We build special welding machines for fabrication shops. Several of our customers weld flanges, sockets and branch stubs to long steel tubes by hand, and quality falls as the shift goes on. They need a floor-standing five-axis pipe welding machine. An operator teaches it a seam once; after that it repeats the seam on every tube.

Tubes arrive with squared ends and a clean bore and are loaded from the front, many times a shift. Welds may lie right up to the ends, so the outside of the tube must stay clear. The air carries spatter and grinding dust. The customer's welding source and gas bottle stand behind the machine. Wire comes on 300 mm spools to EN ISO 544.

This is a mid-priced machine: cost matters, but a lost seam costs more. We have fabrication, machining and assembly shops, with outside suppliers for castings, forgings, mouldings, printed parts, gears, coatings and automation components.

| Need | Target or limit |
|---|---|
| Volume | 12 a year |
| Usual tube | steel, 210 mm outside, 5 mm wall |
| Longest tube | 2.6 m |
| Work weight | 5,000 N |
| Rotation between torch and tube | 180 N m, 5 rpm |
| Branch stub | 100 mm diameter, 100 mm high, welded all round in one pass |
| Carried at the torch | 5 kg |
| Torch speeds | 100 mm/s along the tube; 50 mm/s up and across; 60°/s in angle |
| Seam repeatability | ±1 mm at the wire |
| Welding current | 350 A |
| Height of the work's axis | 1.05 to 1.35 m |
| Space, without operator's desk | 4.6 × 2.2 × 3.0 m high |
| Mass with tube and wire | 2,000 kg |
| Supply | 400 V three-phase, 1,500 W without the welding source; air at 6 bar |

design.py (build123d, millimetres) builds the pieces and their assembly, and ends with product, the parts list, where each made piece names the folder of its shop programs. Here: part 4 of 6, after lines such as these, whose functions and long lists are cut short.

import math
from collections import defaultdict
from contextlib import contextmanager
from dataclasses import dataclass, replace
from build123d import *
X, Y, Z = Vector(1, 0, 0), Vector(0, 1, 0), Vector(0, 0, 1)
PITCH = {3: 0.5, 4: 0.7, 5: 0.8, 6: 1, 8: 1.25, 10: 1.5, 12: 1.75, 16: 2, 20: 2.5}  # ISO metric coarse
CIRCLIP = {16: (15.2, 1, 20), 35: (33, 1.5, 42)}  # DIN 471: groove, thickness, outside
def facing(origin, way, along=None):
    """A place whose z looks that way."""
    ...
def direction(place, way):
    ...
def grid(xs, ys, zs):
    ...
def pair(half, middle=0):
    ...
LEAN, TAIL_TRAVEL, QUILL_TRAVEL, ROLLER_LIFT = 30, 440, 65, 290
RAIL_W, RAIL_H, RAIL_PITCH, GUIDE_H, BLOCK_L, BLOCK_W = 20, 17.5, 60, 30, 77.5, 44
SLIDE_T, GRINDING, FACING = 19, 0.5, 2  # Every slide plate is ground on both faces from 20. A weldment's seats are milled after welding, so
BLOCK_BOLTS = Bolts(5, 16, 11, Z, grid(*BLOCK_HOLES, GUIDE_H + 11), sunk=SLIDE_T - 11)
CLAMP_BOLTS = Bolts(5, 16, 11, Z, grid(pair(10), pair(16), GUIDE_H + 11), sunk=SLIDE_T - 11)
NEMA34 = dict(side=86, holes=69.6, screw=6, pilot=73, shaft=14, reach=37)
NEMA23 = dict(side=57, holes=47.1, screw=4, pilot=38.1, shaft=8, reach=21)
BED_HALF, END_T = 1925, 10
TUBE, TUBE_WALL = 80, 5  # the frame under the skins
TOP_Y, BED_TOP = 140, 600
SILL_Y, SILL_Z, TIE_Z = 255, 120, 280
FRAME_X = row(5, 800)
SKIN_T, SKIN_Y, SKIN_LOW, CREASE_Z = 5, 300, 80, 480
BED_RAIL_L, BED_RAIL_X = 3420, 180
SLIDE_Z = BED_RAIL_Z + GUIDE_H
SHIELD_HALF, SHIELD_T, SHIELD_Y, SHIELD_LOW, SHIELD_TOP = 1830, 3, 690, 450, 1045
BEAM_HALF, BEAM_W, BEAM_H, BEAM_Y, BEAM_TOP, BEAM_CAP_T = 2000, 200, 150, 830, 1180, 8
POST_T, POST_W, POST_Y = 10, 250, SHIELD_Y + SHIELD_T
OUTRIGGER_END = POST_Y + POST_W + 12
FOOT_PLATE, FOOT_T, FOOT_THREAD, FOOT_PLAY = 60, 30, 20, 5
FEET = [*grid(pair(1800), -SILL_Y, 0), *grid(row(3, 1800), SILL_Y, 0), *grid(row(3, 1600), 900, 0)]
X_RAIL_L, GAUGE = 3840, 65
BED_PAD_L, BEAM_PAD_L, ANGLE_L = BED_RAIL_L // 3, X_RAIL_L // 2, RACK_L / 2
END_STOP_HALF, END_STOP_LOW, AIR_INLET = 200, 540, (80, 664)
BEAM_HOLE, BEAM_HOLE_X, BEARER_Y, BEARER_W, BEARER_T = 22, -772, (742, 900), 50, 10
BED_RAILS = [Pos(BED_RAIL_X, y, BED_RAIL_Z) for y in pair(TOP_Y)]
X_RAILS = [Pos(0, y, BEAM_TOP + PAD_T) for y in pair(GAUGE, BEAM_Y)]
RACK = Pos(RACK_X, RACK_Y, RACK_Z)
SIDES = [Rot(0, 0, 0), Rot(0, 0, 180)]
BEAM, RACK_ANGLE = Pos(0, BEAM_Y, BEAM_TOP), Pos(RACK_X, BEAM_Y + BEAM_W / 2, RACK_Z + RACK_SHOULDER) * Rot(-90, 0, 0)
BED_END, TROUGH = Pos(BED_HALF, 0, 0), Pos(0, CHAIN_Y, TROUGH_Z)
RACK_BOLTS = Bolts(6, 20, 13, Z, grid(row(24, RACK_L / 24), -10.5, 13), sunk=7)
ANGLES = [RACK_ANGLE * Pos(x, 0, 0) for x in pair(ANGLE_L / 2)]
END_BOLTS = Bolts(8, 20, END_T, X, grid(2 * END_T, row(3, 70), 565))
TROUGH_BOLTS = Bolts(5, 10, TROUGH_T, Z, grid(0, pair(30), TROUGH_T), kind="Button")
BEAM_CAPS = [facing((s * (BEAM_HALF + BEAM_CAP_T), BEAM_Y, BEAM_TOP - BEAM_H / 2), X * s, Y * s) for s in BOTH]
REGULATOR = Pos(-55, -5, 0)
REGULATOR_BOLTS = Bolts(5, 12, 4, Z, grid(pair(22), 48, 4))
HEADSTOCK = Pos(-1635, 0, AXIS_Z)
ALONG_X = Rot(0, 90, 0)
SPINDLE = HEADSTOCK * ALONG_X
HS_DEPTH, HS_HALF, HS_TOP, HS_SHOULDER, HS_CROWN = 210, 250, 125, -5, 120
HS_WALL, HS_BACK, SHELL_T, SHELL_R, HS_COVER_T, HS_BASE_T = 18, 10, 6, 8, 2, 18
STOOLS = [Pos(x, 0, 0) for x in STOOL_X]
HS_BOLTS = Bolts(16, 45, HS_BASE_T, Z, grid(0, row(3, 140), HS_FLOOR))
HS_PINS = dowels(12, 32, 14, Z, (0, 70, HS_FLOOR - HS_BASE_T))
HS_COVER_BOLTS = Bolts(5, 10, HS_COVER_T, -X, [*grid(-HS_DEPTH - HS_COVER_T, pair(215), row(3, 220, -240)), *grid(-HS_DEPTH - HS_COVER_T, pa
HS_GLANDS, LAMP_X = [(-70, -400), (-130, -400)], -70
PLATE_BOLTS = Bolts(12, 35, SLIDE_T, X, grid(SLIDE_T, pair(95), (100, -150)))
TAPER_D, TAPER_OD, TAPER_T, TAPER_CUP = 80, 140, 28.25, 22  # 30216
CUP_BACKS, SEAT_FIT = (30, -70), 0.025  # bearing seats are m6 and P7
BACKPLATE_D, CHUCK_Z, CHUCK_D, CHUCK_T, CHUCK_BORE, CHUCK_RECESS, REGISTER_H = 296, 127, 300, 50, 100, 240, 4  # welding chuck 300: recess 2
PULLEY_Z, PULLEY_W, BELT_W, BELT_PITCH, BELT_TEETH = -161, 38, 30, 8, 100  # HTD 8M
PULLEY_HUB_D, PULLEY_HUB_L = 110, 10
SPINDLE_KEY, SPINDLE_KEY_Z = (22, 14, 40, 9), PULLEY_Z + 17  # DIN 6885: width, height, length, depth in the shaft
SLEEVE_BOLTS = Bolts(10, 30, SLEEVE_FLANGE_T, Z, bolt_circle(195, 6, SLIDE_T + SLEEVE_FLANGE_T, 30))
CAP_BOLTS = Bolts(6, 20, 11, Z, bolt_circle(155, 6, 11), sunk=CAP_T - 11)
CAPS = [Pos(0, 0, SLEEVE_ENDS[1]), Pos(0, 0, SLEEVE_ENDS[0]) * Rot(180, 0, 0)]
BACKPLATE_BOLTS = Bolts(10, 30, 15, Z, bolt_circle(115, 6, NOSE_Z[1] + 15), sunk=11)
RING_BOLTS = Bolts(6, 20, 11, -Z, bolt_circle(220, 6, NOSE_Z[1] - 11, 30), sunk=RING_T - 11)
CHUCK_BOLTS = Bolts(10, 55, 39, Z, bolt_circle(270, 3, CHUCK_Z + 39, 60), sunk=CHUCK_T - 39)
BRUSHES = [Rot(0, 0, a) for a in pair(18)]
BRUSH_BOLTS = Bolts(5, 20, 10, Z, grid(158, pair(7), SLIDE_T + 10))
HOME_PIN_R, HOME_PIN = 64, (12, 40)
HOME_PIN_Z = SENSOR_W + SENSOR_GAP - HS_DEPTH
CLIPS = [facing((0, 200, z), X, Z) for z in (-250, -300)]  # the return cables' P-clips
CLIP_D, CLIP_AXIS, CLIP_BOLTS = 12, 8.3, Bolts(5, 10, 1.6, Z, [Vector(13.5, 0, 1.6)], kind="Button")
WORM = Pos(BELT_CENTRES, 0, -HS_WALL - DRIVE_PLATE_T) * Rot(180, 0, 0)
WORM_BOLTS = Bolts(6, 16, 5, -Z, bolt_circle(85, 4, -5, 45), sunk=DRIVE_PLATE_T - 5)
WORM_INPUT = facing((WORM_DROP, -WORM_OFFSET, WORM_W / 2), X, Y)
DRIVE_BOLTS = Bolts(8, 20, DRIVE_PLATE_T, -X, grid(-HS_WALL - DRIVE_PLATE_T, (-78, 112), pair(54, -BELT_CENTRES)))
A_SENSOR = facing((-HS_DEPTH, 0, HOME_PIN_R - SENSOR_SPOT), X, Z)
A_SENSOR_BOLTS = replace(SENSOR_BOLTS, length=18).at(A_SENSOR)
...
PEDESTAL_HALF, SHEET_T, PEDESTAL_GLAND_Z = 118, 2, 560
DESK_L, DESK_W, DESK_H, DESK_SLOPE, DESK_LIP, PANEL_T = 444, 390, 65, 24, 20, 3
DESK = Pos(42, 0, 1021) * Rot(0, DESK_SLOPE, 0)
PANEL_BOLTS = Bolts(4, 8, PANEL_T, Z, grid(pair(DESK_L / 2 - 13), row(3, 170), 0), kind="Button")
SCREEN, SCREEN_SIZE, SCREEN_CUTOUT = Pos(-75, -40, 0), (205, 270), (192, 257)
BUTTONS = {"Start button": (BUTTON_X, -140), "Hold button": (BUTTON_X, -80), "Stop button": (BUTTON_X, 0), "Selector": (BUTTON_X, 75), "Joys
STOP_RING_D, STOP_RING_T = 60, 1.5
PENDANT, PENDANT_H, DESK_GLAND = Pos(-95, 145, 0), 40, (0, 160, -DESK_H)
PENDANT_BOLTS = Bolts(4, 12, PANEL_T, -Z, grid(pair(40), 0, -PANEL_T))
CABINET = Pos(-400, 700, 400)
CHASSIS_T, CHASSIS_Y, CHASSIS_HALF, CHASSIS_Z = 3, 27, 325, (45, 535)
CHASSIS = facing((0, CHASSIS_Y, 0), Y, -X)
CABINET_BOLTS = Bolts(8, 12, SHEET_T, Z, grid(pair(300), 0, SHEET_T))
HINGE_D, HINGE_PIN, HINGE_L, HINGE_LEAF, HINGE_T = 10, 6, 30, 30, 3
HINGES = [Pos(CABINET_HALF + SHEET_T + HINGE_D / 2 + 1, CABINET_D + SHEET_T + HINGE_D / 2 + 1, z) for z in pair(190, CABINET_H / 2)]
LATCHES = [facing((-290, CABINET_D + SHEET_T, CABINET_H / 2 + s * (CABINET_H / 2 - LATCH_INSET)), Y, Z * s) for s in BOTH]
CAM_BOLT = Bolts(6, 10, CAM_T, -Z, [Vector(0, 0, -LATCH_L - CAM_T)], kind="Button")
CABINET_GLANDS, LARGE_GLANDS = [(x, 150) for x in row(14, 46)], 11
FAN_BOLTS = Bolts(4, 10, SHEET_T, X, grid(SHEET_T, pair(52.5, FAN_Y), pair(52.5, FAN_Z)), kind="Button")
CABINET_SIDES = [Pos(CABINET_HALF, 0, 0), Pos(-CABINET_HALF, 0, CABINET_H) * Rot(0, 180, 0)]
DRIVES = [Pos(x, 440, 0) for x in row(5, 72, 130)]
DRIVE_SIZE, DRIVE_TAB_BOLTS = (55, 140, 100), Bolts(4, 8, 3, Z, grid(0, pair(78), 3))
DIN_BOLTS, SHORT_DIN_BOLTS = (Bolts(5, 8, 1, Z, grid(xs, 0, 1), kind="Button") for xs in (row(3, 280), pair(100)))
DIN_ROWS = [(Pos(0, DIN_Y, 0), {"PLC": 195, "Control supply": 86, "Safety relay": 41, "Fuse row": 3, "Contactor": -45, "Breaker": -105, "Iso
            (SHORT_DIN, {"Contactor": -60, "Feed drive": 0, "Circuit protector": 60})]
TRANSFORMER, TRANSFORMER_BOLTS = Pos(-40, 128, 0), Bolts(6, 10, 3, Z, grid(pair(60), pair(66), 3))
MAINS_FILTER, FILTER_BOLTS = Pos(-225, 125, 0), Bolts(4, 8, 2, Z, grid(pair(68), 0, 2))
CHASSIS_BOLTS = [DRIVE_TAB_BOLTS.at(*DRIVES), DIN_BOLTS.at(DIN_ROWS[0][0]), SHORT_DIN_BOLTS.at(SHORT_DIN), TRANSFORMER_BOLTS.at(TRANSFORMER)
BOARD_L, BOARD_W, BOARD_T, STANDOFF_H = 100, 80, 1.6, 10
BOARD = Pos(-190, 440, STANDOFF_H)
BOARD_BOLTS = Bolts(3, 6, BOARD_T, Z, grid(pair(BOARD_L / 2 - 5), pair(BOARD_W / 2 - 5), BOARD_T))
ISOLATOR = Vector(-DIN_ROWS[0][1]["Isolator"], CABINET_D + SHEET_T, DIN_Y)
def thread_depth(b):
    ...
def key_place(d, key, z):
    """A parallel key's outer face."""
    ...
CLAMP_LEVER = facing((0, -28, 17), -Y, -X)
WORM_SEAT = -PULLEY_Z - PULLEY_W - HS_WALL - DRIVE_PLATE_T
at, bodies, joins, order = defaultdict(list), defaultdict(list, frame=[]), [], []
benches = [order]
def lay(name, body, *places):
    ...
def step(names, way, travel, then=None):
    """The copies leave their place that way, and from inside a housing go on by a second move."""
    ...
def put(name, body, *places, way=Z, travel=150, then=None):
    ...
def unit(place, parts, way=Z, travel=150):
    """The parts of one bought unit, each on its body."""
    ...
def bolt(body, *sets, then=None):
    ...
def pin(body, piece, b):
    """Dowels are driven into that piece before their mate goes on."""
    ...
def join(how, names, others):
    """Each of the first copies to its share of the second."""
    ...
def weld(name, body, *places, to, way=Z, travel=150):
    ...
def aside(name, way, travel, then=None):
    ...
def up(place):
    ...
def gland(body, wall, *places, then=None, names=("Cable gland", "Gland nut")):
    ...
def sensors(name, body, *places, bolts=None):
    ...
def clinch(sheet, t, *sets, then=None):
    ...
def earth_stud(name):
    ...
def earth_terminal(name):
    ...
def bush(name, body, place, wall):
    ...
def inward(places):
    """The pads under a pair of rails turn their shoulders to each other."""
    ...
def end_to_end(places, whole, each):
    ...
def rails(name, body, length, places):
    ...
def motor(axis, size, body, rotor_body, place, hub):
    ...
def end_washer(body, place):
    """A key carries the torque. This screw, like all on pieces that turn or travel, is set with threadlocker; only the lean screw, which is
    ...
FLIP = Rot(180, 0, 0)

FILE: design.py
def build_bed():
    along_x, along_y = (lambda p: facing(p, X, Z)), (lambda p: facing(p, Y, Z))
    sills = put("Long tube", "frame", *map(along_x, grid(0, pair(SILL_Y), SILL_Z)))
    crosses = weld("Cross tube", "frame", *map(along_y, grid(FRAME_X, 0, SILL_Z)), to=[sills[:1], sills[1:]])
    legs = weld("Leg", "frame", *map(Pos, grid(FRAME_X, pair(TOP_Y), (SILL_Z + BED_TOP - TUBE / 2) / 2)), to=[crosses])
    weld("Tie", "frame", *map(along_y, grid(FRAME_X, 0, TIE_Z)), to=[legs], travel=300)
    tops = weld("Long tube", "frame", *map(along_x, grid(0, pair(TOP_Y), BED_TOP - TUBE / 2)), to=[legs[::2] + legs[1::2]])
    for places in end_to_end(BED_RAILS, BED_RAIL_L, BED_PAD_L):
        weld("Bed pad", "frame", *places, to=[tops])
    weld("Stool", "frame", *[HEADSTOCK * s for s in STOOLS], to=[tops[:1], tops[1:]])
    ledges = weld("Ledge", "frame", *SIDES, to=[tops])
    skins = [weld("Bed skin", "frame", side, to=[[sill], [ledge]], way=direction(side, -Y))[0] for side, sill, ledge in zip(SIDES, sills, ledges)]
    bands = weld("Band", "frame", *SIDES, to=[ledges])
    for side in SIDES:
        weld("End plate", "frame", side * BED_END, to=[sills, tops, skins, bands], way=direction(side, X))
    outriggers = weld("Outrigger", "frame", *map(along_y, grid(FRAME_X, (SKIN_Y + OUTRIGGER_END) / 2, SILL_Z)), to=[skins[1:]], way=Y)
    posts = weld("Post", "frame", *map(Pos, grid(FRAME_X, POST_Y, SILL_Z + TUBE / 2)), to=[outriggers])
    weld("Foot plate", "frame", *[Pos(f + Z * (SKIN_LOW - FOOT_T)) for f in FEET], to=[[sills[0]] * 2 + [sills[1]] * 3 + outriggers[::2]], way=-Z, travel=40)
    weld("Bearer", "frame", *map(Pos, grid(CABINET.position.X, BEARER_Y, CABINET.position.Z)), to=[posts[1:2], posts[2:3]], travel=700)
    beam = weld("Beam", "frame", BEAM, to=[posts])
    weld("Shield", "frame", Pos(0, SHIELD_Y, SHIELD_TOP), to=[beam, posts], way=-Y)
    for places in end_to_end(X_RAILS, X_RAIL_L, BEAM_PAD_L):
        weld("Beam pad", "frame", *places, to=[beam])
    for place in ANGLES:
        weld("Rack angle", "frame", place, to=[beam])
    weld("Travel stop", "frame", *X_STOPS, to=[beam])
    for cap in BEAM_CAPS:
        weld("Beam cap", "frame", cap, to=[beam], way=up(cap))
    for stud in ("bed", "bed to carriage"):
        earth_stud(stud)
        earth_terminal(stud)
    for foot in FEET:
        with aside(f"foot {FEET.index(foot) + 1}", -Z, FOOT_T + 2):
            put("Levelling foot", "frame", Pos(foot))
            put("Foot nut", "frame", Pos(foot + Z * (SKIN_LOW - FOOT_T - 18)), travel=40)
    rails("Bed rail", "frame", BED_RAIL_L, BED_RAILS)
    with aside("trough", Z, 150):
        trough = put("Trough", "frame", TROUGH)
        weld("Trough extension", "frame", TROUGH, to=[trough], way=X)
        weld("Glide rail", "frame", *[TROUGH * g for g in GLIDES], to=[trough])
    bush("Trough trim", "frame", TROUGH * FLIP, trough)
    bolt("frame", TROUGH_BOLTS.at(*[TROUGH * Pos(x, 0, 0) for x in FRAME_X]))
    rails("Travel rail", "frame", X_RAIL_L, X_RAILS)
    put("Rack", "frame", RACK)
    bolt("frame", RACK_BOLTS.at(RACK))
    sensors("Top switch", "frame", *[BEAM * s for s in X_SENSORS])
    for mouth in (BEAM * Pos(BEAM_HOLE_X, 0, 0), BEAM * Pos(BEAM_HOLE_X, 0, -BEAM_H) * FLIP):
        bush("Beam bush", "frame", mouth, beam)
    for stop in X_STOPS:
        put("Buffer", "frame", stop, way=up(stop), travel=12)
    unit(BEAM_CAPS[1] * REGULATOR, {"Air regulator": "frame", "Filter bowl": "frame"}, X)
    bolt("frame", REGULATOR_BOLTS.at(BEAM_CAPS[1] * REGULATOR))


def build_headstock():
    axial = lambda z: SPINDLE * Pos(0, 0, z)
    pin("frame", ["Stool-1", "Stool-2"], HS_PINS.at(*STOOLS).at(HEADSTOCK))
    with aside("headstock", Z, 300):
        base = put("Headstock base", "frame", HEADSTOCK)
        wall = weld("Headstock wall", "frame", HEADSTOCK, to=[base])
        back = weld("Headstock frame", "frame", HEADSTOCK, to=[base])
        weld("Headstock shell", "frame", HEADSTOCK, to=[wall, back], travel=700)
    bolt("frame", HS_BOLTS.at(*STOOLS).at(HEADSTOCK))
    gland("frame", SHELL_T, *[HEADSTOCK * facing((x, HS_HALF, z), Y) for x, z in HS_GLANDS], then=X * -400)
    lamp = HEADSTOCK * Pos(LAMP_X, 0, HS_TOP)
    unit(lamp, {"Lamp base": "frame", "Lamp lens": "frame"}, travel=20)
    put("Gland nut", "frame", lamp * Pos(0, 0, -SHELL_T) * FLIP, way=-Z, travel=50, then=X * -400)

    def cap(name, end, way):
        with aside(f"{name} cap", -X, way):
            lid = put("Bearing cap", "frame", SPINDLE * end)
            join("press", put("Shaft seal", "frame", SPINDLE * end, way=-up(SPINDLE * end), travel=20), lid)

    # The spindle is built on the bench: the front cone goes on warm, free of the rear seat, and each ring is pushed by its own face.
    front, rear = axial(CUP_BACKS[0]), axial(CUP_BACKS[1]) * FLIP
    with aside("spindle", X, 250):
        spindle = put("Spindle", "spindle", SPINDLE)
        cap("front", CAPS[0], 300)
        join("press", put("Taper cone", "spindle", front, way=-X, travel=280), spindle)
        with aside("spindle sleeve", -X, 280):
            sleeve = put("Spindle sleeve", "frame", SPINDLE)
            for seat in (front, rear):
                join("press", put("Taper cup", "frame", seat, way=up(seat), travel=40), sleeve)
        join("press", put("Taper cone", "spindle", rear, way=-X, travel=130), spindle)
        cap("rear", CAPS[1], 100)
        bolt("frame", *[CAP_BOLTS.at(SPINDLE * end) for end in CAPS])
        put("Seal spacer", "spindle", SPINDLE, way=-X, travel=120)
        put("Spindle plate", "frame", HEADSTOCK, way=-X, travel=220)
        bolt("frame", SLEEVE_BOLTS.at(SPINDLE))
        put("Spindle key", "spindle", SPINDLE * key_place(TAPER_D, SPINDLE_KEY, SPINDLE_KEY_Z), way=-Z, travel=15)
    bolt("frame", PLATE_BOLTS.at(HEADSTOCK))
    with aside("work drive", -X, 220):
        worm = SPINDLE * WORM
        put("Drive plate", "frame", HEADSTOCK)
        step(lay("Worm gearbox", "frame", worm) + lay("Worm wheel", "worm wheel", worm) + (hub := lay("Worm", "work rotor", worm * WORM_INPUT)), -X, 50)
        bolt("frame", WORM_BOLTS.at(worm))
        motor("Work", NEMA34, "frame", "work rotor", worm * WORM_INPUT * Rot(0, 0, 180), hub)
        put("Small pulley", "worm wheel", worm * Pos(0, 0, WORM_SEAT), way=-X, travel=45)
        end_washer("worm wheel", worm * Pos(0, 0, WORM_SEAT + PULLEY_W))
    bolt("frame", DRIVE_BOLTS.at(HEADSTOCK))
    pulley = put("Big pulley", "spindle", axial(PULLEY_Z), way=-X)
    put("Spindle nut", "spindle", axial(PULLEY_Z - PULLEY_HUB_L) * FLIP, way=-X, travel=60)
    join("press", put("Home pin", "spindle", axial(HOME_PIN_Z) * Pos(-HOME_PIN_R, 0, 0), way=-X, travel=20), pulley)
    order.append({"put": lay("Timing belt", "frame", axial(PULLEY_Z + PULLEY_W / 2)), "in_place": "wound"})  # an endless belt, slipped over both pulleys with the drive plate slack
    with aside("headstock cover", -X, 20, then=Z * 700):
        clinch(put("Headstock cover", "frame", HEADSTOCK), HS_COVER_T, A_SENSOR_BOLTS.at(HEADSTOCK))
        sensors("Top switch", "frame", HEADSTOCK * A_SENSOR, bolts=A_SENSOR_BOLTS.at(HEADSTOCK))
    bolt("frame", HS_COVER_BOLTS.at(HEADSTOCK))
    with aside("backplate", X, 100):
        put("Backplate", "spindle", SPINDLE)
        put("Return ring", "spindle", SPINDLE, way=-X)
        bolt("spindle", RING_BOLTS.at(SPINDLE))
    bolt("spindle", BACKPLATE_BOLTS.at(SPINDLE))
    for brush in BRUSHES:
        unit(SPINDLE * brush, {"Brush foot": "frame", "Brush holder": "frame", "Carbon brush": "frame"}, direction(SPINDLE * brush, X), 40)
    bolt("frame", BRUSH_BOLTS.at(*BRUSHES).at(SPINDLE))
    put("Cable clip", "frame", *[HEADSTOCK * c for c in CLIPS], way=X, travel=20)
    bolt("frame", CLIP_BOLTS.at(*CLIPS).at(HEADSTOCK))
    chuck("spindle", SPINDLE)


def chuck(body, place):
    step(lay("Chuck", body, place) + lay("Chuck jaw", body, *[place * Rot(0, 0, a) for a in (0, 120, 240)]), up(place), 100)
    bolt(body, CHUCK_BOLTS.at(place))


def slide_on(name, body, *places):
    put(name, body, *places, way=X, travel=BED_HALF + 150 - min(p.position.X for p in places))


def rail_clamp(body, place):
    """Its lever points to the middle of the cradle, or away from the tailstock."""
    turned_over = body == "tailstock" and (direction(place, X).X < 0) == (place.position.X < TAILSTOCK.position.X)
    step(lay("Rail clamp", body, place) + lay("Clamp lever", body, place * CLAMP_LEVER * Rot(0, 0, 180 * turned_over)), X, BED_HALF + 200 - place.position.X)


def build_cradle():
    (left, right), blocks = STANDS, lambda stand: slide_on("Guide block", "cradle", *[stand * p for p in STAND_BLOCKS])
    blocks(left)
    for stand in STANDS:
        rail_clamp("cradle", stand * STAND_CLAMP)
    blocks(right)
    with aside("cradle", Z, 100):
        bar = put("Cradle bar", "cradle", CRADLE * Pos(0, BRIDGE_HALF + BAR_SIDE / 2, BAR_Z))
        bridges = weld("Stand bridge", "cradle", *STANDS, to=[bar], way=-Y)
        weld("Stand base", "cradle", *STANDS, to=[bridges], way=-Z)
    for stand in STANDS:
        bolt("cradle", BLOCK_BOLTS.at(*STAND_BLOCKS).at(stand), CLAMP_BOLTS.at(stand * STAND_CLAMP))
    flat = put("Cradle flat", "cradle", CRADLE)
    bolt("cradle", FLAT_BOLTS.at(*STANDS))
    pin_blocks = put("Pin block", "cradle", *[CRADLE * p for p in PIN_BLOCKS])
    bolt("cradle", PIN_BLOCK_BOLTS.at(*PIN_BLOCKS).at(CRADLE))
    join("press", put("Stop pin", "cradle", *[CRADLE * p * Pos(PIN_X, 0, 0) for p in PIN_BLOCKS], travel=30), pin_blocks)
    join("rests", put("Tommy bar", "cradle", CRADLE * TOMMY, travel=TOMMY_L), flat)
    for stand, side in zip(STANDS, ("left", "right")):
        lift, wheel = f"{side} lift", f"{side} handwheel"
        unit(stand * Pos(0, 0, BRIDGE_TOP), {"Thrust washer": "cradle", "Thrust needles": wheel}, travel=10)
        hub = put("Handwheel", wheel, stand, travel=30)
        join("snap", put("Wheel circlip", wheel, stand * Pos(0, 0, BRIDGE_TOP - BRIDGE_T - CIRCLIP[WHEEL_HUB][1] - 0.15), way=-Z, travel=20), hub)
        with aside(f"{side} roller head", Z, ROD_L + 10):
            seat = put("Roller seat", lift, stand)
            weld("Roller cheek", lift, *[stand * Pos(x, 0, ROLLER_Z) for x in pair(CHEEK_X)], to=[seat])
            weld("Jack screw", lift, stand * Pos(0, 0, SEAT_Z + SEAT_T), to=[seat], way=-Z, travel=20)
            put("Guide rod", lift, *[stand * Pos(0, y, 0) for y in pair(ROD_Y)], way=-Z, travel=20)
            bolt(lift, ROD_TOP_BOLTS.at(stand))
            for k, y in enumerate(pair(ROD_Y)):
                axle, body = stand * Pos(0, y, ROLLER_Z) * ALONG_X, f"{side} roller {k + 1}"
                with aside(body, Z, 70):
                    roller = put("Roller", body, axle)
                    for end in (axle, axle * FLIP):
                        join("press", put("Roller bush", body, end * Pos(0, 0, ROLLER_W / 2 - ROLLER_BUSH_L), way=up(end), travel=ROLLER_BUSH_L + 5), roller)
                shaft = put("Roller axle", lift, axle, way=up(axle), travel=2 * AXLE_HALF + 10)
                join("snap", put("Axle circlip", lift, axle * Pos(0, 0, -AXLE_HALF - 1.55), way=-up(axle), travel=10), shaft)
        put("Rod washer", lift, *ROD_END_BOLTS.at(stand).frames(ROD_END_BOLTS.grip), way=-Z, travel=10)
        bolt(lift, ROD_END_BOLTS.at(stand))


def build_tailstock():
    axial = lambda z: QUILL * Pos(0, 0, z)
    for clamp in TS_CLAMPS[:2]:
        rail_clamp("tailstock", TAILSTOCK * clamp)
    slide_on("Guide block", "tailstock", *[TAILSTOCK * p for p in TS_BLOCKS])
    for clamp in TS_CLAMPS[2:]:
        rail_clamp("tailstock", TAILSTOCK * clamp)
    pin("tailstock", put("Tailstock slide", "tailstock", TAILSTOCK), TS_PINS.at(TAILSTOCK))
    bolt("tailstock", BLOCK_BOLTS.at(*TS_BLOCKS).at(TAILSTOCK), CLAMP_BOLTS.at(*TS_CLAMPS).at(TAILSTOCK))
    with aside("tailstock", Z, 150):
        foot = put("Tailstock foot", "tailstock", TAILSTOCK)
        wall = weld("Tailstock wall", "tailstock", TAILSTOCK, to=[foot])
        back = weld("Tailstock back", "tailstock", TAILSTOCK, to=[foot])
        halves = [weld("Tailstock shell", "tailstock", TAILSTOCK * Pos(TS_DEPTH / 2, 0, 0) * side, to=[foot, wall, back], way=direction(side, Y), travel=TS_HALF + 20) for side in SIDES]
        join("weld", *halves)
        with aside("quill guide", -X, 200):
            guide = put("Quill guide", "tailstock", QUILL)
            join("press", put("Rod ring", "tailstock", axial(GUIDE_ENDS[0] + BUSH_L + CORD_ROOM / 2), way=-X, travel=BUSH_L + 10), guide)
            join("press", put("Quill bush", "tailstock", axial(GUIDE_ENDS[0]), way=-X, travel=BUSH_L + 5), guide)
            with aside("quill", X, 350):
                quill = put("Quill", "quill", QUILL)
                join("press", put("Piston ring", "quill", axial(PISTON_SEAL_Z + CORD_ROOM / 2), way=-X, travel=250), quill)  # stretched onto its groove's floor
                benches[-1].append({"put": lay("Wear ring", "quill", axial(WEAR_RING_Z + 0.1)), "in_place": "wound"})
            put("Cap ring", "tailstock", axial(GUIDE_ENDS[1] - 0.4 * CAP_CORD), way=X, travel=10)
            with aside("guide cap", X, 120):
                pin("tailstock", put("Guide cap", "tailstock", QUILL), QUILL_PIN.at(QUILL))
            bolt("tailstock", GUIDE_CAP_BOLTS.at(QUILL))
        bolt("tailstock", GUIDE_BOLTS.at(QUILL))
        put("Port elbow", "tailstock", *[QUILL * p for p in PORTS], way=-Z, travel=120, then=X * 200)
        put("Quill valve", "tailstock", QUILL * VALVE, way=X, travel=200)
        bolt("tailstock", VALVE_BOLTS.at(QUILL * VALVE))
        put("Quill switch", "tailstock", QUILL * QUILL_SWITCH, way=-X, travel=60)
        put("Switch nut", "tailstock", QUILL * QUILL_SWITCH, way=-X, travel=15)
        with aside("holder", -X, 150):
            holder, bearing = put("Holder", "holder", QUILL), {"Bearing inner": "quill", "Bearing outer": "holder"}
            rear = unit(axial(HOLDER_Z[1] - BALL_W), bearing, X, 30)
            put("Quill spacer", "quill", axial(HOLDER_Z[0] + BALL_W), way=-X, travel=40)
            front = unit(axial(HOLDER_Z[0]), bearing, -X, 30)
            join("press", [rear[1], front[1]], holder)
        put("Bearing nut", "quill", axial(HOLDER_Z[0]) * FLIP, way=-X, travel=40)
    for x, out in zip(TS_BOLT_X, (-X, X)):
        bolt("tailstock", TS_BOLTS.at(TAILSTOCK * Pos(x, 0, 0)), then=out * 100 + Z * 100)
    chuck("holder", TAIL_CHUCK)
    for side in SIDES:
        put("End stop", "frame", side * BED_END, way=direction(side, X))
        bolt("frame", END_BOLTS.at(side * BED_END))
    put("Buffer", "frame", BED_END * facing((END_T, 0, SLIDE_Z + SLIDE_T / 2), -X), way=-X, travel=12)
    gland("frame", END_T, BED_END * facing((2 * END_T, *AIR_INLET), X))


def screw_drive(axis, s, line, body, nut_body, way):
    """A ball screw with its nut, housing, bumpers and supports; the supports are bolted to the body."""
    turning, along, seat = f"{axis.lower()} screw", up(line), line * nut_seat(s)
    with aside(f"{axis.lower()} screw", way, 150):
        screw = step(lay(f"{axis} screw", turning, line) + lay(f"{axis} nut", nut_body, seat), way, 0)[:1]
        put(f"{axis} nut housing", nut_body, seat, way=-up(seat), travel=thread_length(s))
        bolt(nut_body, nut_bolts(s).at(seat))
        ends = (("fixed", line, -BUMPER_T, along), ("floating", line * floating_seat(s), FLOATING_T, -along))
        for kind, place, z, out in ends:
            bumper = put(f"{axis} bumper", body, place * Pos(0, 0, z), way=out, travel=s["end"] + 20)
            support, race = unit(place, {f"{axis} {kind} support": body, f"{axis} {kind} race": turning}, out, s["end"] + 10)
            join("press", [race], screw)  # a close fit, held by the support's lock nut or circlip
            join("glue", bumper, [support])
    bolt(body, fixed_bolts(s).at(line), floating_bolts(s).at(line * floating_seat(s)))
    return screw


def build_gantry():
    on = lambda places: [CARRIAGE * p for p in places]
    slide_on("Guide block", "carriage", *on(X_BLOCKS))
    with aside("carriage plate", Z, 100):
        pin("carriage", put("Carriage plate", "carriage", CARRIAGE), COLUMN_PINS.at(CARRIAGE))
        put("Travel flag", "carriage", CARRIAGE, way=-Z)
        bolt("carriage", X_FLAG_BOLTS.at(CARRIAGE))
    bolt("carriage", BLOCK_BOLTS.at(*on(X_BLOCKS)))
    drive = CARRIAGE * X_DRIVE
    with aside("travel drive", Z, 100):
        shaft, rear = drive * Rot(0, 0, -90), drive * Pos(0, 0, X_BOX_L)
        put("Travel motor plate", "carriage", drive)
        step(lay("Travel gearbox", "carriage", drive) + lay("Travel output", "travel pinion", shaft) + (hub := lay("Travel input", "travel rotor", rear)), Z, 100)
        bolt("carriage", X_BOX_BOLTS.at(drive))
        put("Travel pinion", "travel pinion", shaft * Pos(0, 0, -X_REACH), way=-Z, travel=30)
        end_washer("travel pinion", shaft * Pos(0, 0, -X_REACH) * FLIP)
        motor("Travel", NEMA34, "carriage", "travel rotor", rear, hub)
    bolt("carriage", X_PLATE_BOLTS.at(drive))
    put("Travel anchor", "frame", *[TROUGH * a for a in X_ANCHORS])
    for anchor in X_ANCHORS:
        bolt("frame", X_CHAIN_BOLTS.at(TROUGH * anchor))
    put("Travel chain", "carriage", TROUGH, travel=500)
    with aside("tow arm", -X, 250):
        put("Tow arm", "carriage", CARRIAGE)
        put("Travel tow bracket", "carriage", CARRIAGE, way=-Z)
        bolt("carriage", X_BRACKET_BOLTS.at(CARRIAGE))
    bolt("carriage", TOW_ARM_BOLTS.at(CARRIAGE), X_TOW_BOLTS.at(CARRIAGE))
    with aside("column", Z, 100):
        foot = put("Column foot", "carriage", CARRIAGE)
        channel = weld("Column channel", "carriage", CARRIAGE, to=[foot])
        web = weld("Column web", "carriage", CARRIAGE, to=[foot, channel], way=-X)
        weld("Column cap", "carriage", CARRIAGE, to=[web, channel])
        weld("Column pad", "carriage", *inward(on(Z_RAILS)), to=[web], way=-X)
        weld("Lift screw pad", "carriage", CARRIAGE * Z_LINE, to=[web], way=-X)
        for stud in ("carriage to bed", "carriage to ram"):
            earth_stud(stud)
            earth_terminal(stud)
        rails("Lift rail", "carriage", Z_RAIL_L, on(Z_RAILS))
        sensors("End switch", "carriage", *on(Z_SENSORS))
        lift_screw = screw_drive("Lift", Z_SCREW, CARRIAGE * Z_LINE, "carriage", "saddle", -X)
    bolt("carriage", COLUMN_BOLTS.at(CARRIAGE))
    put("Bundle clip", "carriage", *on(BUNDLE_CLIPS), travel=20)
    bolt("carriage", BUNDLE_BOLTS.at(*on(BUNDLE_CLIPS)))
    with aside("cross slide", Z, COLUMN_TOP - SADDLE_Z[0] + 20):
        tube = put("Ram tube", "ram", CARRIAGE)
        weld("Ram pad", "ram", *inward(on(Y_RAILS)), to=[tube], way=X)
        weld("Ram screw pad", "ram", CARRIAGE * Y_LINE, to=[tube], way=X)
        weld("Ram flange", "ram", CARRIAGE, to=[tube], way=-Y)
        tail = weld("Ram motor plate", "ram", CARRIAGE, to=[tube], way=Y)
        earth_stud("ram to carriage")
        earth_terminal("ram to carriage")
        bush("Cable bush", "ram", CARRIAGE * facing((RAM_DUCT_X, RAM_Y[1] + RAM_END_T, RAM_Z), Y), tail)
        rails("Ram rail", "ram", Y_RAIL_L, on(Y_RAILS))
        sensors("End switch", "ram", *on(Y_SENSORS))
        put("Guide block", "saddle", *on(Y_BLOCKS), way=-Y, travel=BLOCK_L - RAM_Y[0])
        ram_screw = screw_drive("Ram", Y_SCREW, CARRIAGE * Y_LINE, "ram", "saddle", X)
        hub = put("Ram coupling", "ram screw", CARRIAGE * Y_LINE * Pos(0, 0, Y_SCREW["end"] - Y_COUPLING[2]), way=Y, travel=80)
        join("clamp", hub, ram_screw)
        motor("Ram", NEMA34, "ram", "ram screw", CARRIAGE * Y_MOTOR * Rot(0, 0, 90), hub)
        with aside("saddle", X, 60):
            put("Saddle", "saddle", CARRIAGE)
            put("Guide block", "saddle", *on(Z_BLOCKS), way=X)
            bolt("saddle", BLOCK_BOLTS.at(*on(Z_BLOCKS)))
            put("Ram flag", "saddle", CARRIAGE, way=-X)
            bolt("saddle", Y_FLAG_BOLTS.at(CARRIAGE))
        bolt("saddle", BLOCK_BOLTS.at(*on(Y_BLOCKS)), housing_bolts(Y_SCREW).at(CARRIAGE * Y_LINE * nut_seat(Y_SCREW)))
    bolt("saddle", housing_bolts(Z_SCREW).at(CARRIAGE * Z_LINE * nut_seat(Z_SCREW)))
    with aside("column top", Z, 120):
        put("Column top", "carriage", CARRIAGE)
        put("Motor neck", "carriage", CARRIAGE * NECK)
        bolt("carriage", NECK_BOLTS.at(CARRIAGE * NECK))
    bolt("carriage", TOP_BOLTS.at(CARRIAGE))
    hub = put("Lift coupling", "lift screw", CARRIAGE * Z_LINE * Pos(0, 0, Z_SCREW["end"] - Z_COUPLING[2]))
    join("clamp", hub, lift_screw)
    motor("Lift", NEMA34, "carriage", "lift screw", CARRIAGE * Z_MOTOR, hub)
    put("Lift anchor", "carriage", CARRIAGE, way=Y, travel=200)
    bolt("carriage", Z_CHAIN_BOLTS.at(CARRIAGE))
    put("Lift chain", "saddle", CARRIAGE, way=Y, travel=200)
    put("Lift tow bracket", "saddle", CARRIAGE, way=Y, travel=200)
    bolt("saddle", Z_BRACKET_BOLTS.at(CARRIAGE), Z_TOW_BOLTS.at(CARRIAGE))

def build_head():
    axial = lambda z: SWIVEL * Pos(0, 0, z)
    with aside("head", -Y, 100):
        back = put("Head back", "ram", HEAD)
        bush("Cable bush", "ram", HEAD * facing(HEAD_DUCT - Y * HEAD_T, -Y), back)
        for pins in (HOUSING_PINS, ROOF_PINS):
            pin("ram", back, pins.at(HEAD))
        with aside("swivel spindle", -Y, 100):
            shaft, bearing = put("Swivel shaft", "swivel", SWIVEL), {"Bearing inner": "swivel", "Bearing outer": "ram"}
            pin("swivel", shaft, ARM_PINS.at(SWIVEL))
            put("Bearing retainer", "ram", HEAD)
            lower = unit(axial(C_BEARINGS[0]), bearing)
            put("Swivel spacer", "swivel", axial(C_BEARINGS[0] + BALL_W))
            upper = unit(axial(C_BEARINGS[1] - BALL_W), bearing)
            join("press", [lower[0], upper[0]], shaft)
            put("Swivel key", "swivel", SWIVEL * key_place(BALL_D, C_KEY, C_KEY_Z), way=direction(SWIVEL, X), travel=10)
            put("Swivel housing", "ram", HEAD)
            bolt("ram", RETAINER_BOLTS.at(HEAD))
            put("Swivel gear", "swivel", axial(C_GEAR_Z), travel=60)
            put("Bearing nut", "swivel", axial(C_GEAR_Z + C_GEAR_W), travel=30)
        bolt("ram", HOUSING_BOLTS.at(HEAD))
        sensors("Top switch", "ram", HEAD * C_SENSOR)
        with aside("head roof", Z, 70):
            drive = HEAD * C_DRIVE
            shaft, rear = drive * Rot(0, 0, 180 / C_PINION_TEETH), drive * Pos(0, 0, C_BOX_L)
            bush("Cable bush", "ram", HEAD, put("Head roof", "ram", HEAD))
            gland("ram", HEAD_T, HEAD * Pos(HEAD_GLAND))
            step(lay("Swivel gearbox", "ram", drive) + lay("Swivel output", "swivel pinion", shaft) + (hub := lay("Swivel input", "swivel rotor", rear)), Z, 60)
            bolt("ram", C_BOX_BOLTS.at(drive))
            put("Swivel pinion", "swivel pinion", shaft * Pos(0, 0, -C_REACH), way=-Z, travel=30)
            end_washer("swivel pinion", shaft * Pos(0, 0, -C_REACH) * FLIP)
            motor("Swivel", NEMA23, "ram", "swivel rotor", rear, hub)
        bolt("ram", ROOF_BOLTS.at(HEAD))
    bolt("ram", HEAD_BOLTS.at(CARRIAGE))
    pivot = SWIVEL * PIVOT
    with aside("swivel arm", -Z, 30, then=Y * -400):
        pin("swivel", put("Swivel arm", "swivel", SWIVEL), GUARD_PINS.at(SWIVEL * GUARD))
        put("Collision sensor", "swivel", SWIVEL * GUARD, way=-Z)
        bolt("swivel", GUARD_BOLTS.at(SWIVEL * GUARD))
        with aside("torch stem", -Z, 50):
            pin("swivel", put("Torch stem", "swivel", pivot), STEM_PINS.at(SWIVEL * GUARD))
            pin("swivel", put("Stem adapter", "swivel", SWIVEL * GUARD), ADAPTER_PINS.at(SWIVEL * GUARD))
            bolt("swivel", STEM_BOLTS.at(SWIVEL * GUARD))
        bolt("swivel", ADAPTER_BOLTS.at(SWIVEL * GUARD))
    bolt("swivel", ARM_BOLTS.at(SWIVEL))
    with aside("pointer", direction(SWIVEL, Y), 30):
        put("Pointer bracket", "swivel", SWIVEL)
        put("Pointer", "swivel", axial(POINTER_Z), way=-Z, travel=20)
        put("Pointer nut", "swivel", axial(POINTER_Z + POINTER_T), travel=15)
    bolt("swivel", POINTER_BOLTS.at(SWIVEL))
    with aside("torch", direction(SWIVEL, -Y), 20):
        clamp = put("Torch clamp", "torch", pivot)
        stop_pin = pivot * facing((0, STEM_OFFSET - (STEM_T + LEAN_PIN[1]) / 2, LEAN_PIN_R), Y)
        join("press", put("Lean pin", "torch", stop_pin, way=up(stop_pin), travel=15), clamp)
        for mouth in (facing((0, STEM_OFFSET - STEM_T / 2, 0), Y), facing((CLAMP_SIDE, 0, TORCH_KNOB.seats[0].Z), X)):
            put("Thread insert", "torch", pivot * mouth * Pos(0, 0, -INSERT_L - INSERT_SUNK), way=up(pivot * mouth), travel=INSERT_L + 3)
        unit(pivot, {"Torch body": "torch", "Torch neck": "torch"}, -Z, 120)
        put("Torch knob", "torch", *TORCH_KNOB.at(pivot).frames(), way=direction(pivot, X), travel=25)
    put("Lean screw", "torch", *LEAN_SCREW.at(pivot).frames(), way=direction(pivot, Y), travel=LEAN_SCREW.length + 5)
    put("Head cover", "ram", HEAD, way=-Y, travel=400)
    bolt("ram", COVER_BOLTS.at(HEAD), MIRRORED_COVER_BOLTS.at(HEAD))
    feeder = CARRIAGE * FEEDER
    put("Feeder insulator", "ram", feeder, travel=500)
    put("Wire feeder", "ram", feeder, travel=500)
    put("Shoulder bush", "ram", *FEEDER_BOLTS.at(feeder).frames(BUSH_FLANGE), travel=15)
    bolt("ram", FEEDER_BOLTS.at(feeder))
    unit(feeder * SPOOL, {"Wire spool": "ram", "Wire coil": "ram"}, X, 450)
    put("Spool nut", "ram", feeder * SPOOL * Pos(0, 0, SPOOL_W / 2), way=X, travel=25)


def build_cabinet():
    chassis = CABINET * CHASSIS
    with aside("cabinet", Y, 400):
        shell = put("Cabinet shell", "frame", CABINET)
        with aside("chassis", Y, 300):
            plate = put("Chassis", "frame", chassis)
            clinch(plate, CHASSIS_T, *[b.at(chassis) for b in CHASSIS_BOLTS])
            earth_stud("chassis")
        join("weld", plate, shell)
        for side in CABINET_SIDES:
            weld("Cabinet side", "frame", CABINET * side, to=[shell], way=direction(side, X))
        weld("Hinge pin", "frame", *[CABINET * h for h in HINGES], to=[["Cabinet side-1"]], way=X, travel=20)
        for side, name in zip(CABINET_SIDES, ("Fan", "Outlet filter")):
            put(name, "frame", CABINET * side, way=Y, travel=200)
            bolt("frame", FAN_BOLTS.at(CABINET * side))
        earth_terminal("chassis")
    for y in BEARER_Y:
        bolt("frame", CABINET_BOLTS.at(CABINET * Pos(0, y - CABINET.position.Y, 0)), then=Y * 400 + Z * 350)
    inlets = [CABINET * Pos(*p) * FLIP for p in CABINET_GLANDS]
    gland("frame", SHEET_T, *inlets[:LARGE_GLANDS], then=Y * 400)
    gland("frame", SHEET_T, *inlets[LARGE_GLANDS:], then=Y * 400, names=("Small cable gland", "Small gland nut"))
    for rail, bolts, (middle, devices) in zip(("Top hat rail", "Short top hat rail"), (DIN_BOLTS, SHORT_DIN_BOLTS), DIN_ROWS):
        carrier = put(rail, "frame", chassis * middle, way=Y, travel=250)
        bolt("frame", bolts.at(chassis * middle))
        for name, x in devices.items():
            join("clamp", put(name, "frame", chassis * middle * Pos(x, 0, 0), way=Y, travel=250), carrier)
    for name, places, bolts in (("Stepper drive", DRIVES, DRIVE_TAB_BOLTS), ("Transformer", [TRANSFORMER], TRANSFORMER_BOLTS), ("Mains filter", [MAINS_FILTER], FILTER_BOLTS)):
        put(name, "frame", *[chassis * p for p in places], way=Y, travel=250)
        bolt("frame", bolts.at(*places).at(chassis))
    put("Standoff", "frame", *BOARD_BOLTS.at(chassis * BOARD).frames(BOARD_T), way=Y, travel=10)
    put("Relay board", "frame", chassis * BOARD, way=Y, travel=250)
    bolt("frame", BOARD_BOLTS.at(chassis * BOARD))
    with aside("door", Z, HINGE_L, then=Y * 400):
        door = put("Cabinet door", "door", CABINET)
        weld("Hinge socket", "door", *[CABINET * h for h in HINGES], to=[door], way=Y, travel=20)
        earth_stud("door")
        earth_terminal("door")
        put("Isolator handle", "door", CABINET * facing(ISOLATOR, Y), way=Y, travel=15)
        put("Handle nut", "door", CABINET * facing(ISOLATOR - Y * SHEET_T, -Y), way=-Y, travel=15)
        for latch, body in zip(LATCHES, ("lower latch", "upper latch")):
            unit(CABINET * latch, {"Latch housing": "door", "Latch spindle": body}, Y, 30)
            put("Handle nut", "door", CABINET * latch * Pos(0, 0, -SHEET_T) * FLIP, way=-Y, travel=25)
            put("Latch cam", body, CABINET * latch, way=-Y, travel=10)
            bolt(body, CAM_BOLT.at(CABINET * latch))
    order[-1]["turn"] = {"at": list((CABINET * HINGES[0]).position), "axis": list(-Z), "angle": 90}  # the door is hung open


def build_console():
    desk = CONSOLE * DESK
    with aside("console", -Y, 100):
        base = put("Console base", "frame", CONSOLE)
        pedestal = weld("Pedestal", "frame", CONSOLE, to=[base])
        inlet = CONSOLE * facing((-PEDESTAL_HALF, 0, PEDESTAL_GLAND_Z), -X)
        with aside("pedestal back", up(inlet), 300):
            back = put("Pedestal back", "frame", CONSOLE)
            weld("Weld nut", "frame", inlet * Pos(0, 0, -SHEET_T) * FLIP, to=[back], way=-up(inlet), travel=10)
        join("weld", back, base + pedestal)
        with aside("desk", up(desk), 100):
            tray = put("Desk tray", "frame", desk)
            clinch(tray, SHEET_T, PANEL_BOLTS.at(desk), then=direction(desk, Y) * DESK_W)
            weld("Desk cheek", "frame", *[desk * Pos(0, y, 0) for y in pair((DESK_W - SHEET_T) / 2)], to=[tray], way=up(desk))
        join("weld", tray, pedestal + back)
        put("Cable gland", "frame", inlet, way=up(inlet), travel=22)
        gland("frame", SHEET_T, desk * Pos(DESK_GLAND) * FLIP)
        for castor in CASTORS:
            axle = CONSOLE * castor * facing((-CASTOR_TRAIL, 0, CASTOR_D / 2 - CASTOR_H), Y)
            step(lay("Castor fork", "frame", CONSOLE * castor) + lay("Castor wheel", "frame", axle), -Z, 20)
        bolt("frame", CASTOR_BOLTS.at(*CASTORS).at(CONSOLE))
        with aside("desk panel", up(desk), 80):
            panel = put("Desk panel", "frame", desk)
            screen, glass = unit(desk * SCREEN, {"Touch screen": "frame", "Screen glass": "frame"}, up(desk), 50)
            join("clamp", [screen], panel)
            join("glue", [glass], [screen])
            put("Stop ring", "frame", desk * Pos(*BUTTONS["Stop button"]), way=up(desk), travel=10)
            for name, place in BUTTONS.items():
                put(name, "frame", desk * Pos(*place, STOP_RING_T * (name == "Stop button")), way=up(desk), travel=20)
            put("Contact block", "frame", *[desk * Pos(*place, -PANEL_T) for place in BUTTONS.values()], way=-up(desk), travel=15)
            unit(desk * PENDANT, {"Pendant": "frame", "Pendant dial": "frame", "Pendant stop": "frame"}, up(desk))
            bolt("frame", PENDANT_BOLTS.at(desk * PENDANT))
        bolt("frame", PANEL_BOLTS.at(desk))


def load_pipe():
    """The quill's stroke alone makes room for it."""
    pipe = lay("Pipe", "spindle", SPINDLE * Pos(0, 0, CHUCK_Z + CHUCK_T))
    drawn_back = {name: [QUILL_TRAVEL, 0, 0] for body in ("quill", "holder") for name in bodies[body]}
    order.append({"put": pipe, "path": [[QUILL_TRAVEL / 2, 0, 0], [0, -500, 0]], "aside": drawn_back})
    join("clamp", pipe, [f"Chuck jaw-{k}" for k in (1, 2, 3)])


def plan():
    for stage in (build_bed, build_headstock, build_cradle, build_tailstock, build_gantry, build_head, build_cabinet, build_console, load_pipe):
        stage()


def copies(name, piece):
    return [place * piece for place in at[name]]


# ================================================================ what the pieces are made of, and what is bought
GREEN, ANTHRACITE, BLACK = "#46ad28 paint", "#2e353b paint", "black paint"  # RAL 6018 and RAL 7016
STEEL, SHEET, SHAFT, ALUMINIUM = "mild steel S235", "steel DC01", "steel C45", "aluminium 6061-T6"
MADE = {
    (STEEL, ANTHRACITE): "Long tube, Cross tube, Leg, Tie, Outrigger, Foot plate, End plate, End stop, Ledge, Bed skin, Post, Shield, Beam, Beam cap, Rack angle, Travel stop, Bearer, Stool, "
                         "Stand base, Stand bridge, Cradle bar, Roller seat, Roller cheek, Tailstock slide, Travel motor plate, Tow arm, Travel tow bracket, Glide rail, Saddle, Lift tow bracket, Ram flag, Ram tube, Ram flange, Ram motor plate",
    (STEEL, GREEN): "Band, Headstock base, Headstock wall, Headstock frame, Headstock shell, Tailstock foot, Tailstock wall, Tailstock back, Tailstock shell, "
                    "Carriage plate, Column foot, Column channel, Column web, Column cap, Column top, Console base",
    (STEEL, BLACK): "Spindle plate, Drive plate",
    (STEEL, "bright steel"): "Bed pad, Beam pad, Column pad, Ram pad, Lift screw pad, Ram screw pad, Cradle flat, Pin block",
    (STEEL, "zinc steel"): "Bearing retainer, Travel flag, Lift nut housing, Ram nut housing, Swivel arm, Pointer bracket",
    (SHEET, GREEN): "Headstock cover, Head cover, Pedestal, Pedestal back, Desk tray, Desk cheek",
    (SHEET, ANTHRACITE): "Trough, Trough extension, Cabinet shell, Cabinet side, Cabinet door, Chassis",
    (SHAFT, "bright steel"): "Spindle sleeve, Bearing cap, Spindle, Seal spacer, Backplate, Quill guide, Guide cap, Quill, Quill spacer, Holder, Handwheel, Roller, Roller axle, Guide rod, Travel pinion, Swivel shaft, Swivel spacer, Swivel gear, Swivel pinion",
    ("brass C360", "brass"): "Return ring",
    (ALUMINIUM, GREEN): "Head back, Head roof",
    (ALUMINIUM, "aluminium"): "Motor neck, Swivel housing, Stem adapter",
    (ALUMINIUM, "#2c5a86 anodised aluminium"): "Torch stem",
    (ALUMINIUM, "#d4d6d4 paint"): "Desk panel",
    ("phenolic laminate", "#5a3a22 plastic"): "Torch clamp, Feeder insulator",
    ("FR4", "green"): "Relay board",
}


def thread(male, d, pitch, start, end):
    return {"male": male, "d": d, "pitch": pitch, "from": list(start), "to": list(end)}


def male(d, pitch, z0, z1):
    return [thread(True, d, pitch, Z * z0, Z * z1)]


def female(d, pitch, z0, z1):
    return [thread(False, d, pitch, Z * z0, Z * z1)]


def tapped(*sets, depth=0):
    return [thread(False, b.d, PITCH[b.d], s - b.way * b.grip, s - b.way * (b.grip + (depth or thread_depth(b)))) for b in sets for s in b.seats]


def sold(what, **parts):
    """The pieces of one bought unit, each as (material, finish, grams, threads)."""
    return {name.replace("_", " "): {"bought": what, **dict(zip(("material", "finish", "grams", "threads"), facts))} for name, facts in parts.items()}


def stepper(axis, what, finish, grams):
    return sold(what, **{f"{axis}_motor": ("steel", finish, 0.75 * grams), f"{axis}_rotor": ("steel", "bright steel", 0.25 * grams)})


def ball_screw_set(axis, s, grams):
    hard, size = ("bearing steel", "bright steel"), s["journal"]
    return {**sold(f"ball screw and nut {s['d']} x {LEAD}, thread {thread_length(s)} long, ends machined", **{f"{axis}_screw": (*hard, grams), f"{axis}_nut": (*hard, grams // 4)}),
            **sold(f"screw support BK{size}, paired angular contact bearings and lock nut", **{f"{axis}_fixed_support": ("steel", "blackened steel", 30 * size), f"{axis}_fixed_race": (*hard, 5 * size)}),
            **sold(f"screw support BF{size}, deep groove bearing and circlip", **{f"{axis}_floating_support": ("steel", "blackened steel", 24 * size), f"{axis}_floating_race": (*hard, 2 * size)}),
            **sold(f"polyurethane buffer ring {s['bumper']} x {BUMPER_T}", **{f"{axis}_bumper": ("rubber", "black rubber", 7)}),
            **sold(f"jaw coupling with clamp hubs, bores {s['drive']} and {NEMA34['shaft']}", **{f"{axis}_coupling": ("aluminium", "aluminium", 8 * s["d"])})}
